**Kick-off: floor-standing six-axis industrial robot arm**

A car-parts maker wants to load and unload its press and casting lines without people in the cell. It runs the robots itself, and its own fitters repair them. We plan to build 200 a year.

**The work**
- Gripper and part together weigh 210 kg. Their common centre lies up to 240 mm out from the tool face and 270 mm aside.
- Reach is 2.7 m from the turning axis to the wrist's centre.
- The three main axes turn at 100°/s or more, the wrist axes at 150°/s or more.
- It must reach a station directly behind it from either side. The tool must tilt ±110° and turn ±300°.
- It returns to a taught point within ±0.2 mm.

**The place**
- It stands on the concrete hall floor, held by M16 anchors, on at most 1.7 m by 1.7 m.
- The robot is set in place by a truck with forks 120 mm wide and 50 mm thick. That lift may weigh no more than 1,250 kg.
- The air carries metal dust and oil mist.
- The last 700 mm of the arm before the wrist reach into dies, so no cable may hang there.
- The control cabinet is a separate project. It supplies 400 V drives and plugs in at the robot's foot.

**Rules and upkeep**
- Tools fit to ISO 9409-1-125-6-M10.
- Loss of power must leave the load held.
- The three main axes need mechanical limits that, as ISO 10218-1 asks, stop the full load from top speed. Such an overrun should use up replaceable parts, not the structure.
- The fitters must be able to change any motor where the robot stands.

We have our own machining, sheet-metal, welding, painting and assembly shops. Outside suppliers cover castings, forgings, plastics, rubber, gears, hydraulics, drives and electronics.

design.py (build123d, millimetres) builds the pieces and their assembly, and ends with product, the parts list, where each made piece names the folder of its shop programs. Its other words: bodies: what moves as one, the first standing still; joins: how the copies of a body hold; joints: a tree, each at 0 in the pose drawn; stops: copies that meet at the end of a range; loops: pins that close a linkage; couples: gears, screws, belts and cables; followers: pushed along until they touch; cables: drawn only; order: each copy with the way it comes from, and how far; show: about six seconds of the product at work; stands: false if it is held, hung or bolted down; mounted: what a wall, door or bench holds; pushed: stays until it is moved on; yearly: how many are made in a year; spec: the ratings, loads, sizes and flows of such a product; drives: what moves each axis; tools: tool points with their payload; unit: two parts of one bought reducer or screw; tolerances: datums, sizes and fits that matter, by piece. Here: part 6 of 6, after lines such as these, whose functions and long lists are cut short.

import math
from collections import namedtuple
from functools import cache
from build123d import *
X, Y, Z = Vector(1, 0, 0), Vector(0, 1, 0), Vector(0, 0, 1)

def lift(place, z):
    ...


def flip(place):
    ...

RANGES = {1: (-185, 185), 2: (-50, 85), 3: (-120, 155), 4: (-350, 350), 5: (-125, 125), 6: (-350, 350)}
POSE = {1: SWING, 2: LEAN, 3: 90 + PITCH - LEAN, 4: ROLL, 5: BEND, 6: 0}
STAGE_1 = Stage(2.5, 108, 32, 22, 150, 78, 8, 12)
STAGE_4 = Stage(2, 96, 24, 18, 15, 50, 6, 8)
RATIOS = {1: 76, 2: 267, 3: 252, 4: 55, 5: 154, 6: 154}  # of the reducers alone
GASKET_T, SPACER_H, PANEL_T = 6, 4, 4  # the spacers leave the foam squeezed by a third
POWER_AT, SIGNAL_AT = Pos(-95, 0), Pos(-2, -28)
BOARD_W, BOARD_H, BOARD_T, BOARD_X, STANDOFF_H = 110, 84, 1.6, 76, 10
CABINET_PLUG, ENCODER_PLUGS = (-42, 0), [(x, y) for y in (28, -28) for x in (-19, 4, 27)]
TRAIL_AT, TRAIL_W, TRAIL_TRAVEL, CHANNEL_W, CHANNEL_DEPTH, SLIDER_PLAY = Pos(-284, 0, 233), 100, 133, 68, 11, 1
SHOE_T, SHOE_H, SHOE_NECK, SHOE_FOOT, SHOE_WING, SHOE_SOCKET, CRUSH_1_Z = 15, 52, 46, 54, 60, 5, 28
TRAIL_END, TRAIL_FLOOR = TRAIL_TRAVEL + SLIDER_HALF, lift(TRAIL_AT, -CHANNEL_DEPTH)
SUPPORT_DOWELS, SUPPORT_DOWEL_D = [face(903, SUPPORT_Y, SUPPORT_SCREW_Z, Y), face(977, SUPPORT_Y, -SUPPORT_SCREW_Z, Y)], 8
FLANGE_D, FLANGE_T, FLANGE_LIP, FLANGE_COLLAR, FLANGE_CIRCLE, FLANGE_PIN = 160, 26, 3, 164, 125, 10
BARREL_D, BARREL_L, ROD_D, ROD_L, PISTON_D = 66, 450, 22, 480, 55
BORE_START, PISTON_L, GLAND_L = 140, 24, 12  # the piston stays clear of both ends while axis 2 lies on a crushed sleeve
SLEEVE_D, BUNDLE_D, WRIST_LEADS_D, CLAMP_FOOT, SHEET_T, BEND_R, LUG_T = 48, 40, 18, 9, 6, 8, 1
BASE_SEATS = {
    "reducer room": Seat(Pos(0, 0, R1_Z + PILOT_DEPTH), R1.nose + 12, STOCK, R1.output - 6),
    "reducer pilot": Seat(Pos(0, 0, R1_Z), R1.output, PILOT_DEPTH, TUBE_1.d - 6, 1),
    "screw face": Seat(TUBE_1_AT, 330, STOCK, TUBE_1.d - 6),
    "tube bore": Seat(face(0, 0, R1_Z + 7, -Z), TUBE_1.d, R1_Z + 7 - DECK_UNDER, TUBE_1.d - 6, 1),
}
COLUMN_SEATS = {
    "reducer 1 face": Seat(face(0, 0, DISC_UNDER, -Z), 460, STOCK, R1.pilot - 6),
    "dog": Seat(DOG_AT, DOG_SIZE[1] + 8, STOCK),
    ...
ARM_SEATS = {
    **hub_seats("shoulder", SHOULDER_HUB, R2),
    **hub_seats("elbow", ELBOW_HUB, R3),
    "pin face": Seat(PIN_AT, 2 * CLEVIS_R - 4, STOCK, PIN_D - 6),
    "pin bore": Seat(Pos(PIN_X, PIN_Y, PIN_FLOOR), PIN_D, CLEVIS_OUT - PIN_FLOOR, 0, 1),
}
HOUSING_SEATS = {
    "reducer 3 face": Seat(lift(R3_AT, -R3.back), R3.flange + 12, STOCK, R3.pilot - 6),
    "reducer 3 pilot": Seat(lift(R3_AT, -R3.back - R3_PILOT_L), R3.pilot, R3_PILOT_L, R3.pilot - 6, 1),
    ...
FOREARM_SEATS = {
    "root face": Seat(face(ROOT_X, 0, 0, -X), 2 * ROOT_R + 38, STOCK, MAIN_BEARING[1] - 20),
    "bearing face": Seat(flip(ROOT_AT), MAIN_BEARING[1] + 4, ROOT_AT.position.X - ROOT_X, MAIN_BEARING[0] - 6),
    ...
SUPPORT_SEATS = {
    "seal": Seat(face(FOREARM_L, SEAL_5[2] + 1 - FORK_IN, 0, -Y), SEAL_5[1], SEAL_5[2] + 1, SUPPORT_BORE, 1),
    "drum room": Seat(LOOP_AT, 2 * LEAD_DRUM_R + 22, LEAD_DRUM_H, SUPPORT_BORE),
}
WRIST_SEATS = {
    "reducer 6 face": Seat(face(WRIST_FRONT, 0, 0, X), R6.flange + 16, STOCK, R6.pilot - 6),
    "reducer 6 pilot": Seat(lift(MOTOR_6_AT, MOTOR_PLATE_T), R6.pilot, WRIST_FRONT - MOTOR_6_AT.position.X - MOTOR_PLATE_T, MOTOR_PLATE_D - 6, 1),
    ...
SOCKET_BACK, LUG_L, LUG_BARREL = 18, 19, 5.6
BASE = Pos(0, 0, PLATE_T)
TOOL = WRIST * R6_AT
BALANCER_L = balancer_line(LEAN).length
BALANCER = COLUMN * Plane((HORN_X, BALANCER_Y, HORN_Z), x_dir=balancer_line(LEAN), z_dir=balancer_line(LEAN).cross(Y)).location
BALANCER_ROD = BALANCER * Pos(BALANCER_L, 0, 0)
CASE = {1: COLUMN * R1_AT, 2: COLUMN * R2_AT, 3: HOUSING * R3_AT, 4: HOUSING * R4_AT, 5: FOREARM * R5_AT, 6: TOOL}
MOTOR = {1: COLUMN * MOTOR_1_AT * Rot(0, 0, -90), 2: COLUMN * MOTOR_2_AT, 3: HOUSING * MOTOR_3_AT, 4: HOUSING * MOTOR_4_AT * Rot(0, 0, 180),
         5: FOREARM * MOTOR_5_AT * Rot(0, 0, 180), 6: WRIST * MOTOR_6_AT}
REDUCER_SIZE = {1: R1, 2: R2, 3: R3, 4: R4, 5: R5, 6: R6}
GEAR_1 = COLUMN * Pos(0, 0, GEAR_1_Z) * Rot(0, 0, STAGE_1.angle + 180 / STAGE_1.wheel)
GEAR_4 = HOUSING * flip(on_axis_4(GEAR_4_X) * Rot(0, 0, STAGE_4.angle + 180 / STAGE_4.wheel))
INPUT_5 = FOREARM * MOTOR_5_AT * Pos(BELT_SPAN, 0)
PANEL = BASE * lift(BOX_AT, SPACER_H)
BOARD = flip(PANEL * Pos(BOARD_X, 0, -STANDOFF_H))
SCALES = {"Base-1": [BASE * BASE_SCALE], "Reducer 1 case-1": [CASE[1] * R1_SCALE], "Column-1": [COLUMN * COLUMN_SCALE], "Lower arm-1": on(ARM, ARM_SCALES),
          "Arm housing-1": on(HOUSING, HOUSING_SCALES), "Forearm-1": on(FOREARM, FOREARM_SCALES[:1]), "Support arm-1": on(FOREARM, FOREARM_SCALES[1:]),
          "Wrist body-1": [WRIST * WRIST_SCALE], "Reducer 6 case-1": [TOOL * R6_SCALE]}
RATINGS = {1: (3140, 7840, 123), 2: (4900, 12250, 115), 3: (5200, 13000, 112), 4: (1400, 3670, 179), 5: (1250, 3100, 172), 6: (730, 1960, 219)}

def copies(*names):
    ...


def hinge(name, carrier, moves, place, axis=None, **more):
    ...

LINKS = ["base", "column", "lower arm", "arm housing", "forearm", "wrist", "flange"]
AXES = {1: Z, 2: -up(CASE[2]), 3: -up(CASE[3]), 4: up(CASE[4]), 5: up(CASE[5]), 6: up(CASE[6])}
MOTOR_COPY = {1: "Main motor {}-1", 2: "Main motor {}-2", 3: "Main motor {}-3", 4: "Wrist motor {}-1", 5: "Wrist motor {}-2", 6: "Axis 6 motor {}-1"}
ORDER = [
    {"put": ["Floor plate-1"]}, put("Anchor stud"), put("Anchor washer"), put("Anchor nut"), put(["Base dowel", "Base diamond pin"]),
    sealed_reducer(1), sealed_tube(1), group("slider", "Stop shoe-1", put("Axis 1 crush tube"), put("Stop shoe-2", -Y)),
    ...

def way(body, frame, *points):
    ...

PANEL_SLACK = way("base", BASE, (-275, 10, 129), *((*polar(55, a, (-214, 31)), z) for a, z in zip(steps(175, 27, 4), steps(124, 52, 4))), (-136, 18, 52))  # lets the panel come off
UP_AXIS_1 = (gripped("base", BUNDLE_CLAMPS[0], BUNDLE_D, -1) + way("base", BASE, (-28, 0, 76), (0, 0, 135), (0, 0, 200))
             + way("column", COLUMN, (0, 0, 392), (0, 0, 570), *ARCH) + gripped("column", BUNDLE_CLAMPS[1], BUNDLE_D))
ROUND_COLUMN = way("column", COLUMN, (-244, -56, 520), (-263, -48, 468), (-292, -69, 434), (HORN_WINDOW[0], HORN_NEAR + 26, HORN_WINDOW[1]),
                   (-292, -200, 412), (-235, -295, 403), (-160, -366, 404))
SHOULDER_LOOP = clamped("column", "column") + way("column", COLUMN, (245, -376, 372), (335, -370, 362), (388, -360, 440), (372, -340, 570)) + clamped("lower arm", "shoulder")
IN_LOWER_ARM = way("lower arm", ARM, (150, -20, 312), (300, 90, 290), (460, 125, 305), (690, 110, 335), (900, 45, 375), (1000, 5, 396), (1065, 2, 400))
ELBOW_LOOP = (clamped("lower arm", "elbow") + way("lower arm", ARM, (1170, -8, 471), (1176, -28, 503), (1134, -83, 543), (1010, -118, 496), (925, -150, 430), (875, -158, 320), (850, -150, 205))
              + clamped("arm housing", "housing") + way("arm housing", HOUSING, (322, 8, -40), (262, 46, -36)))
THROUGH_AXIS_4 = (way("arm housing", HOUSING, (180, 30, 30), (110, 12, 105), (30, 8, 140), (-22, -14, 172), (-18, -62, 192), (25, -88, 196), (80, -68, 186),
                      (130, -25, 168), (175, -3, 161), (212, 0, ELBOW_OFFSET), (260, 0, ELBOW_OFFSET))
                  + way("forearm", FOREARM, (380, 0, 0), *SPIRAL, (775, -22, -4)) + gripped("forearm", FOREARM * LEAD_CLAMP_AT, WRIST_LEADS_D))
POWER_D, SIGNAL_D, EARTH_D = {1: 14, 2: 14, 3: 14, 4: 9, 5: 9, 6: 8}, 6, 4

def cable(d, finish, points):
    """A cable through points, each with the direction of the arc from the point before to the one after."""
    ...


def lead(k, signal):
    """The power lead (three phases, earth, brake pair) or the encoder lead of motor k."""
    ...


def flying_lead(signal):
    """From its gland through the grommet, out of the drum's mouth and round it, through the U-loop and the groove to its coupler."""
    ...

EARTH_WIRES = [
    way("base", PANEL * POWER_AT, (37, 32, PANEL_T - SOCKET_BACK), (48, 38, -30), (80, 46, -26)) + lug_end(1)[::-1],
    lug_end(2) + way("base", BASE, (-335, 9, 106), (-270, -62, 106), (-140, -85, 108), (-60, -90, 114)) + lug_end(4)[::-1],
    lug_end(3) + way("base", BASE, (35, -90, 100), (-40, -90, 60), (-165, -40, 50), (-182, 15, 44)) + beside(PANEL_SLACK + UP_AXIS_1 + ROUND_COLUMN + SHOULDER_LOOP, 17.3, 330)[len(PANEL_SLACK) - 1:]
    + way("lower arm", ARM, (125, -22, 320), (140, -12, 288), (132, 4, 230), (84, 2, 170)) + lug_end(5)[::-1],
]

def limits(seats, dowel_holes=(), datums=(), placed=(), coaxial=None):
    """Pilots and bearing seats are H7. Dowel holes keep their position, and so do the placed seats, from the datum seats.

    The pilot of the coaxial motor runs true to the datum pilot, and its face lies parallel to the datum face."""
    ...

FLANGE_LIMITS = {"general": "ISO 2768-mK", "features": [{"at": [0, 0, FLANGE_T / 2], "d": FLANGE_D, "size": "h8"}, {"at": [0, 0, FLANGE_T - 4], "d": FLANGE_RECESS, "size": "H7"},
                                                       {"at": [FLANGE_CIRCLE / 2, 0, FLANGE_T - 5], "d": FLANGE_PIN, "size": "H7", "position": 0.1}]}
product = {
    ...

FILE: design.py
    "joins": [["Horn pin-1", "Column-1", "press"], ["Axis 1 shaft seal-1", "Column-1", "press"], ["Axis 4 shaft seal-1", "Arm housing-1", "press"],
              *([dowel, "Floor plate-1", "press"] for dowel in copies("Base dowel", "Base diamond pin")), *([dowel, "Forearm-1", "press"] for dowel in copies("Support dowel", "Support diamond pin")),
              ["Axis 1 gear bearing inner ring-1", "Reducer 1 input-1", "press"], ["Axis 4 gear bearing inner ring-1", "Reducer 4 input-1", "press"],
              ["Axis 5 shaft seal-1", "Support arm-1", "press"], ["Lead grommet-1", "Wrist body-1", "press"], ["Balancer bellows-1", "Balancer rod-1", "clamp"],
              *(["Axis 1 crush tube-1", shoe, "press"] for shoe in copies("Stop shoe")), ["Sight plug-1", "Forearm-1", "press"],
              *([f"Clock pin-{k}", f"Reducer {k} output-1", "press"] for k in REDUCER_SIZE), *([f"Axis 6 coupler-{k}", f"Coupler clip-{k}", "clamp"] for k in (1, 2)),
              *([copy, carrier, "glue"] for copy, carrier in zip(copies("Zero scale"), (name for name, places in SCALES.items() for _ in places)))],
    # The ranges are the controller's, which brakes before them. Crush sleeves stand 1 to 2 degrees beyond both ends of axes 1, 2 and 3.
    "joints": [
        *(hinge(f"axis {k}", LINKS[k - 1], LINKS[k], CASE[k], AXES[k], range=[end - POSE[k] for end in RANGES[k]]) for k in RANGES),
        hinge("input 1", "column", "input 1", GEAR_1), hinge("input 4", "arm housing", "input 4", GEAR_4), hinge("input 5", "forearm", "input 5", INPUT_5),
        *(hinge(f"motor {k}", LINKS[link], f"rotor {k}", MOTOR[k]) for k, link in zip(MOTOR, (1, 1, 3, 3, 4, 5))),
        hinge("balancer swing", "column", "balancer cylinder", BALANCER, AXES[2]),
        {"name": "balancer stroke", "type": "slide", "on": "balancer cylinder", "moves": "balancer rod", "at": list((BALANCER * Pos(BARREL_L, 0)).position),
         "axis": list(Plane(BALANCER).x_dir), "range": [BORE_START + ROD_L - BALANCER_L, BARREL_L - GLAND_L - PISTON_L + ROD_L - BALANCER_L]},
        {"name": "trailing stop", "type": "slide", "on": "base", "moves": "stop slider", "at": list((BASE * lift(TRAIL_FLOOR, CRUSH_1_Z)).position),
         "axis": list(Y), "range": [-TRAIL_TRAVEL, TRAIL_TRAVEL]},
    ],
    "stops": [{"joint": "trailing stop", "at": side * TRAIL_TRAVEL, "between": [shoe, "Base-1"]} for side, shoe in zip((1, -1), copies("Stop shoe"))],
    "followers": [{"joint": "trailing stop", "between": [shoe, "Column-1"], "pushed": True} for shoe in copies("Stop shoe")],
    "loops": [{"between": ["balancer rod", "lower arm"], "at": list(BALANCER_ROD.position), "axis": list(AXES[2])}],
    "couples": [
        *({"follows": f"{'input' if k in (1, 4, 5) else 'motor'} {k}", "drive": f"axis {k}", "ratio": sign * RATIOS[k],
           "between": [f"Reducer {k} input-1", f"Reducer {k} output-1"], "unit": True} for k, sign in zip(RATIOS, (-1, -1, 1, -1, -1, 1))),
        *({"follows": f"motor {k}", "drive": f"input {k}", "ratio": stage.wheel / stage.pinion, "between": [f"Axis {k} pinion-1", f"Axis {k} centre gear-1"]}
          for k, stage in ((1, STAGE_1), (4, STAGE_4))),
        {"follows": "motor 5", "drive": "input 5", "between": ["Motor pulley-1", "Reducer pulley-1"], "belt": "Timing belt-1"},
    ],
    "drives": [{"joint": f"axis {k}", "by": [MOTOR_COPY[k].format("stator"), MOTOR_COPY[k].format("rotor")], "rated": rated, "peak": peak, "speed": speed, "brake": True}
               for k, (rated, peak, speed) in RATINGS.items()],
    "tools": [{"on": "Tool flange-1", "at": list(lift(TOOL, FLANGE_T).position), "payload_kg": 210}],
    # Supplies, all from the cabinet, whose two-channel stop circuit cuts the drives and lets the brakes fall in:
    # - motors: six servo drives on a 560 V link (396 V rms), through the power socket. Motors 1 to 3 take 24 A, and 35, 52 and 59 A at peak,
    #   on 70 A contacts and 4 x 4 mm2; at top speed they induce 350, 340 and 313 V. Motors 4 and 5 take 9.4 A, 25 A at peak, on 40 A contacts
    #   and 4 x 1.5 mm2, and induce 340 V; motor 6 takes 7 A, 19 A at peak, on 4 x 1 mm2, and induces 290 V. One orange lead goes to each motor.
    # - brakes: 24 V from the drives' brake outputs, 1.3 A each on axes 1 to 3 and 0.7 A on 4 to 6, through the power socket's twelve 10 A contacts
    #   to a pair in each orange lead.
    # - encoders, with the windings' temperature sensors: 5 V, 0.6 A in all, through the signal socket and the encoder board,
    #   whose 3.6 V lithium cell keeps the turn counts. One green lead goes to each motor.
    # - earth: 6 mm2 from the power socket to the stud on the panel, and on to screws on bare spots of the base and the lower arm;
    #   every other link carries a motor, whose earth core bonds it.
    "cables": [
        *(lead(k, signal) for k in MOTOR for signal in (0, 1)),
        *(flying_lead(signal) for signal in (0, 1)),
        cable(BUNDLE_D, "black rubber", PANEL_SLACK[-1:] + UP_AXIS_1),
        cable(SLEEVE_D, "#85878c rubber", ROUND_COLUMN[1:] + SHOULDER_LOOP + IN_LOWER_ARM[:1]),
        cable(SLEEVE_D, "#85878c rubber", IN_LOWER_ARM[-2:] + ELBOW_LOOP),
        cable(WRIST_LEADS_D, "#85878c rubber", ELBOW_LOOP[-1:] + THROUGH_AXIS_4),
        cable(8, "grey rubber", way("base", PANEL * SIGNAL_AT, (0, 0, PANEL_T - SOCKET_BACK), (-1, -1, -40), (6, 5, -58), (30, 23, -58)) + way("base", BOARD * Pos(*CABINET_PLUG), (1, -1, 28), (0, 0, BOARD_T + 6))),
        *(cable(EARTH_D, "green rubber", wire) for wire in EARTH_WIRES),
    ],
    "tolerances": {
        "Base": limits(BASE_SEATS), "Lower arm": limits(ARM_SEATS), "Wrist body": limits(WRIST_SEATS), "Tool flange": FLANGE_LIMITS,
        "Column": limits(COLUMN_SEATS, datums=("reducer 2 face", "reducer 2 pilot", "reducer 1 face"), placed=("reducer 1 pilot", "gear bearing", "seal", "motor 1 pilot"), coaxial="motor 2"),
        "Arm housing": limits(HOUSING_SEATS, datums=("reducer 3 face", "reducer 3 pilot", "reducer 4 face"), placed=("reducer 4 pilot", "gear bearing", "seal", "motor 4 pilot"), coaxial="motor 3"),
        "Forearm": limits(FOREARM_SEATS, SUPPORT_DOWELS), "Support arm": limits(SUPPORT_SEATS, [flip(p) for p in SUPPORT_DOWELS]),
    },
    "order": ORDER,
    "show": [
        {"move": {"axis 1": -50, "axis 2": 62, "axis 3": -48, "axis 5": 75}, "seconds": 1.6},
        {"move": {"axis 2": 30, "axis 3": -60, "axis 5": 119}, "seconds": 1},
        {"move": {"axis 1": 70, "axis 2": 50, "axis 3": -95, "axis 4": 90, "axis 5": -16, "axis 6": 180}, "seconds": 1.8},
        {"move": {"axis 2": 72, "axis 3": -75, "axis 4": 0, "axis 5": 92, "axis 6": 90}, "seconds": 1.2},
        {"move": {f"axis {k}": 0 for k in RANGES}, "seconds": 1.6},
    ],
    "stands": False,
    "mounted": ["Floor plate-1", *copies("Anchor stud")],
    "spec": {"grams": 1070000 + 530000, "volts": 400},
}
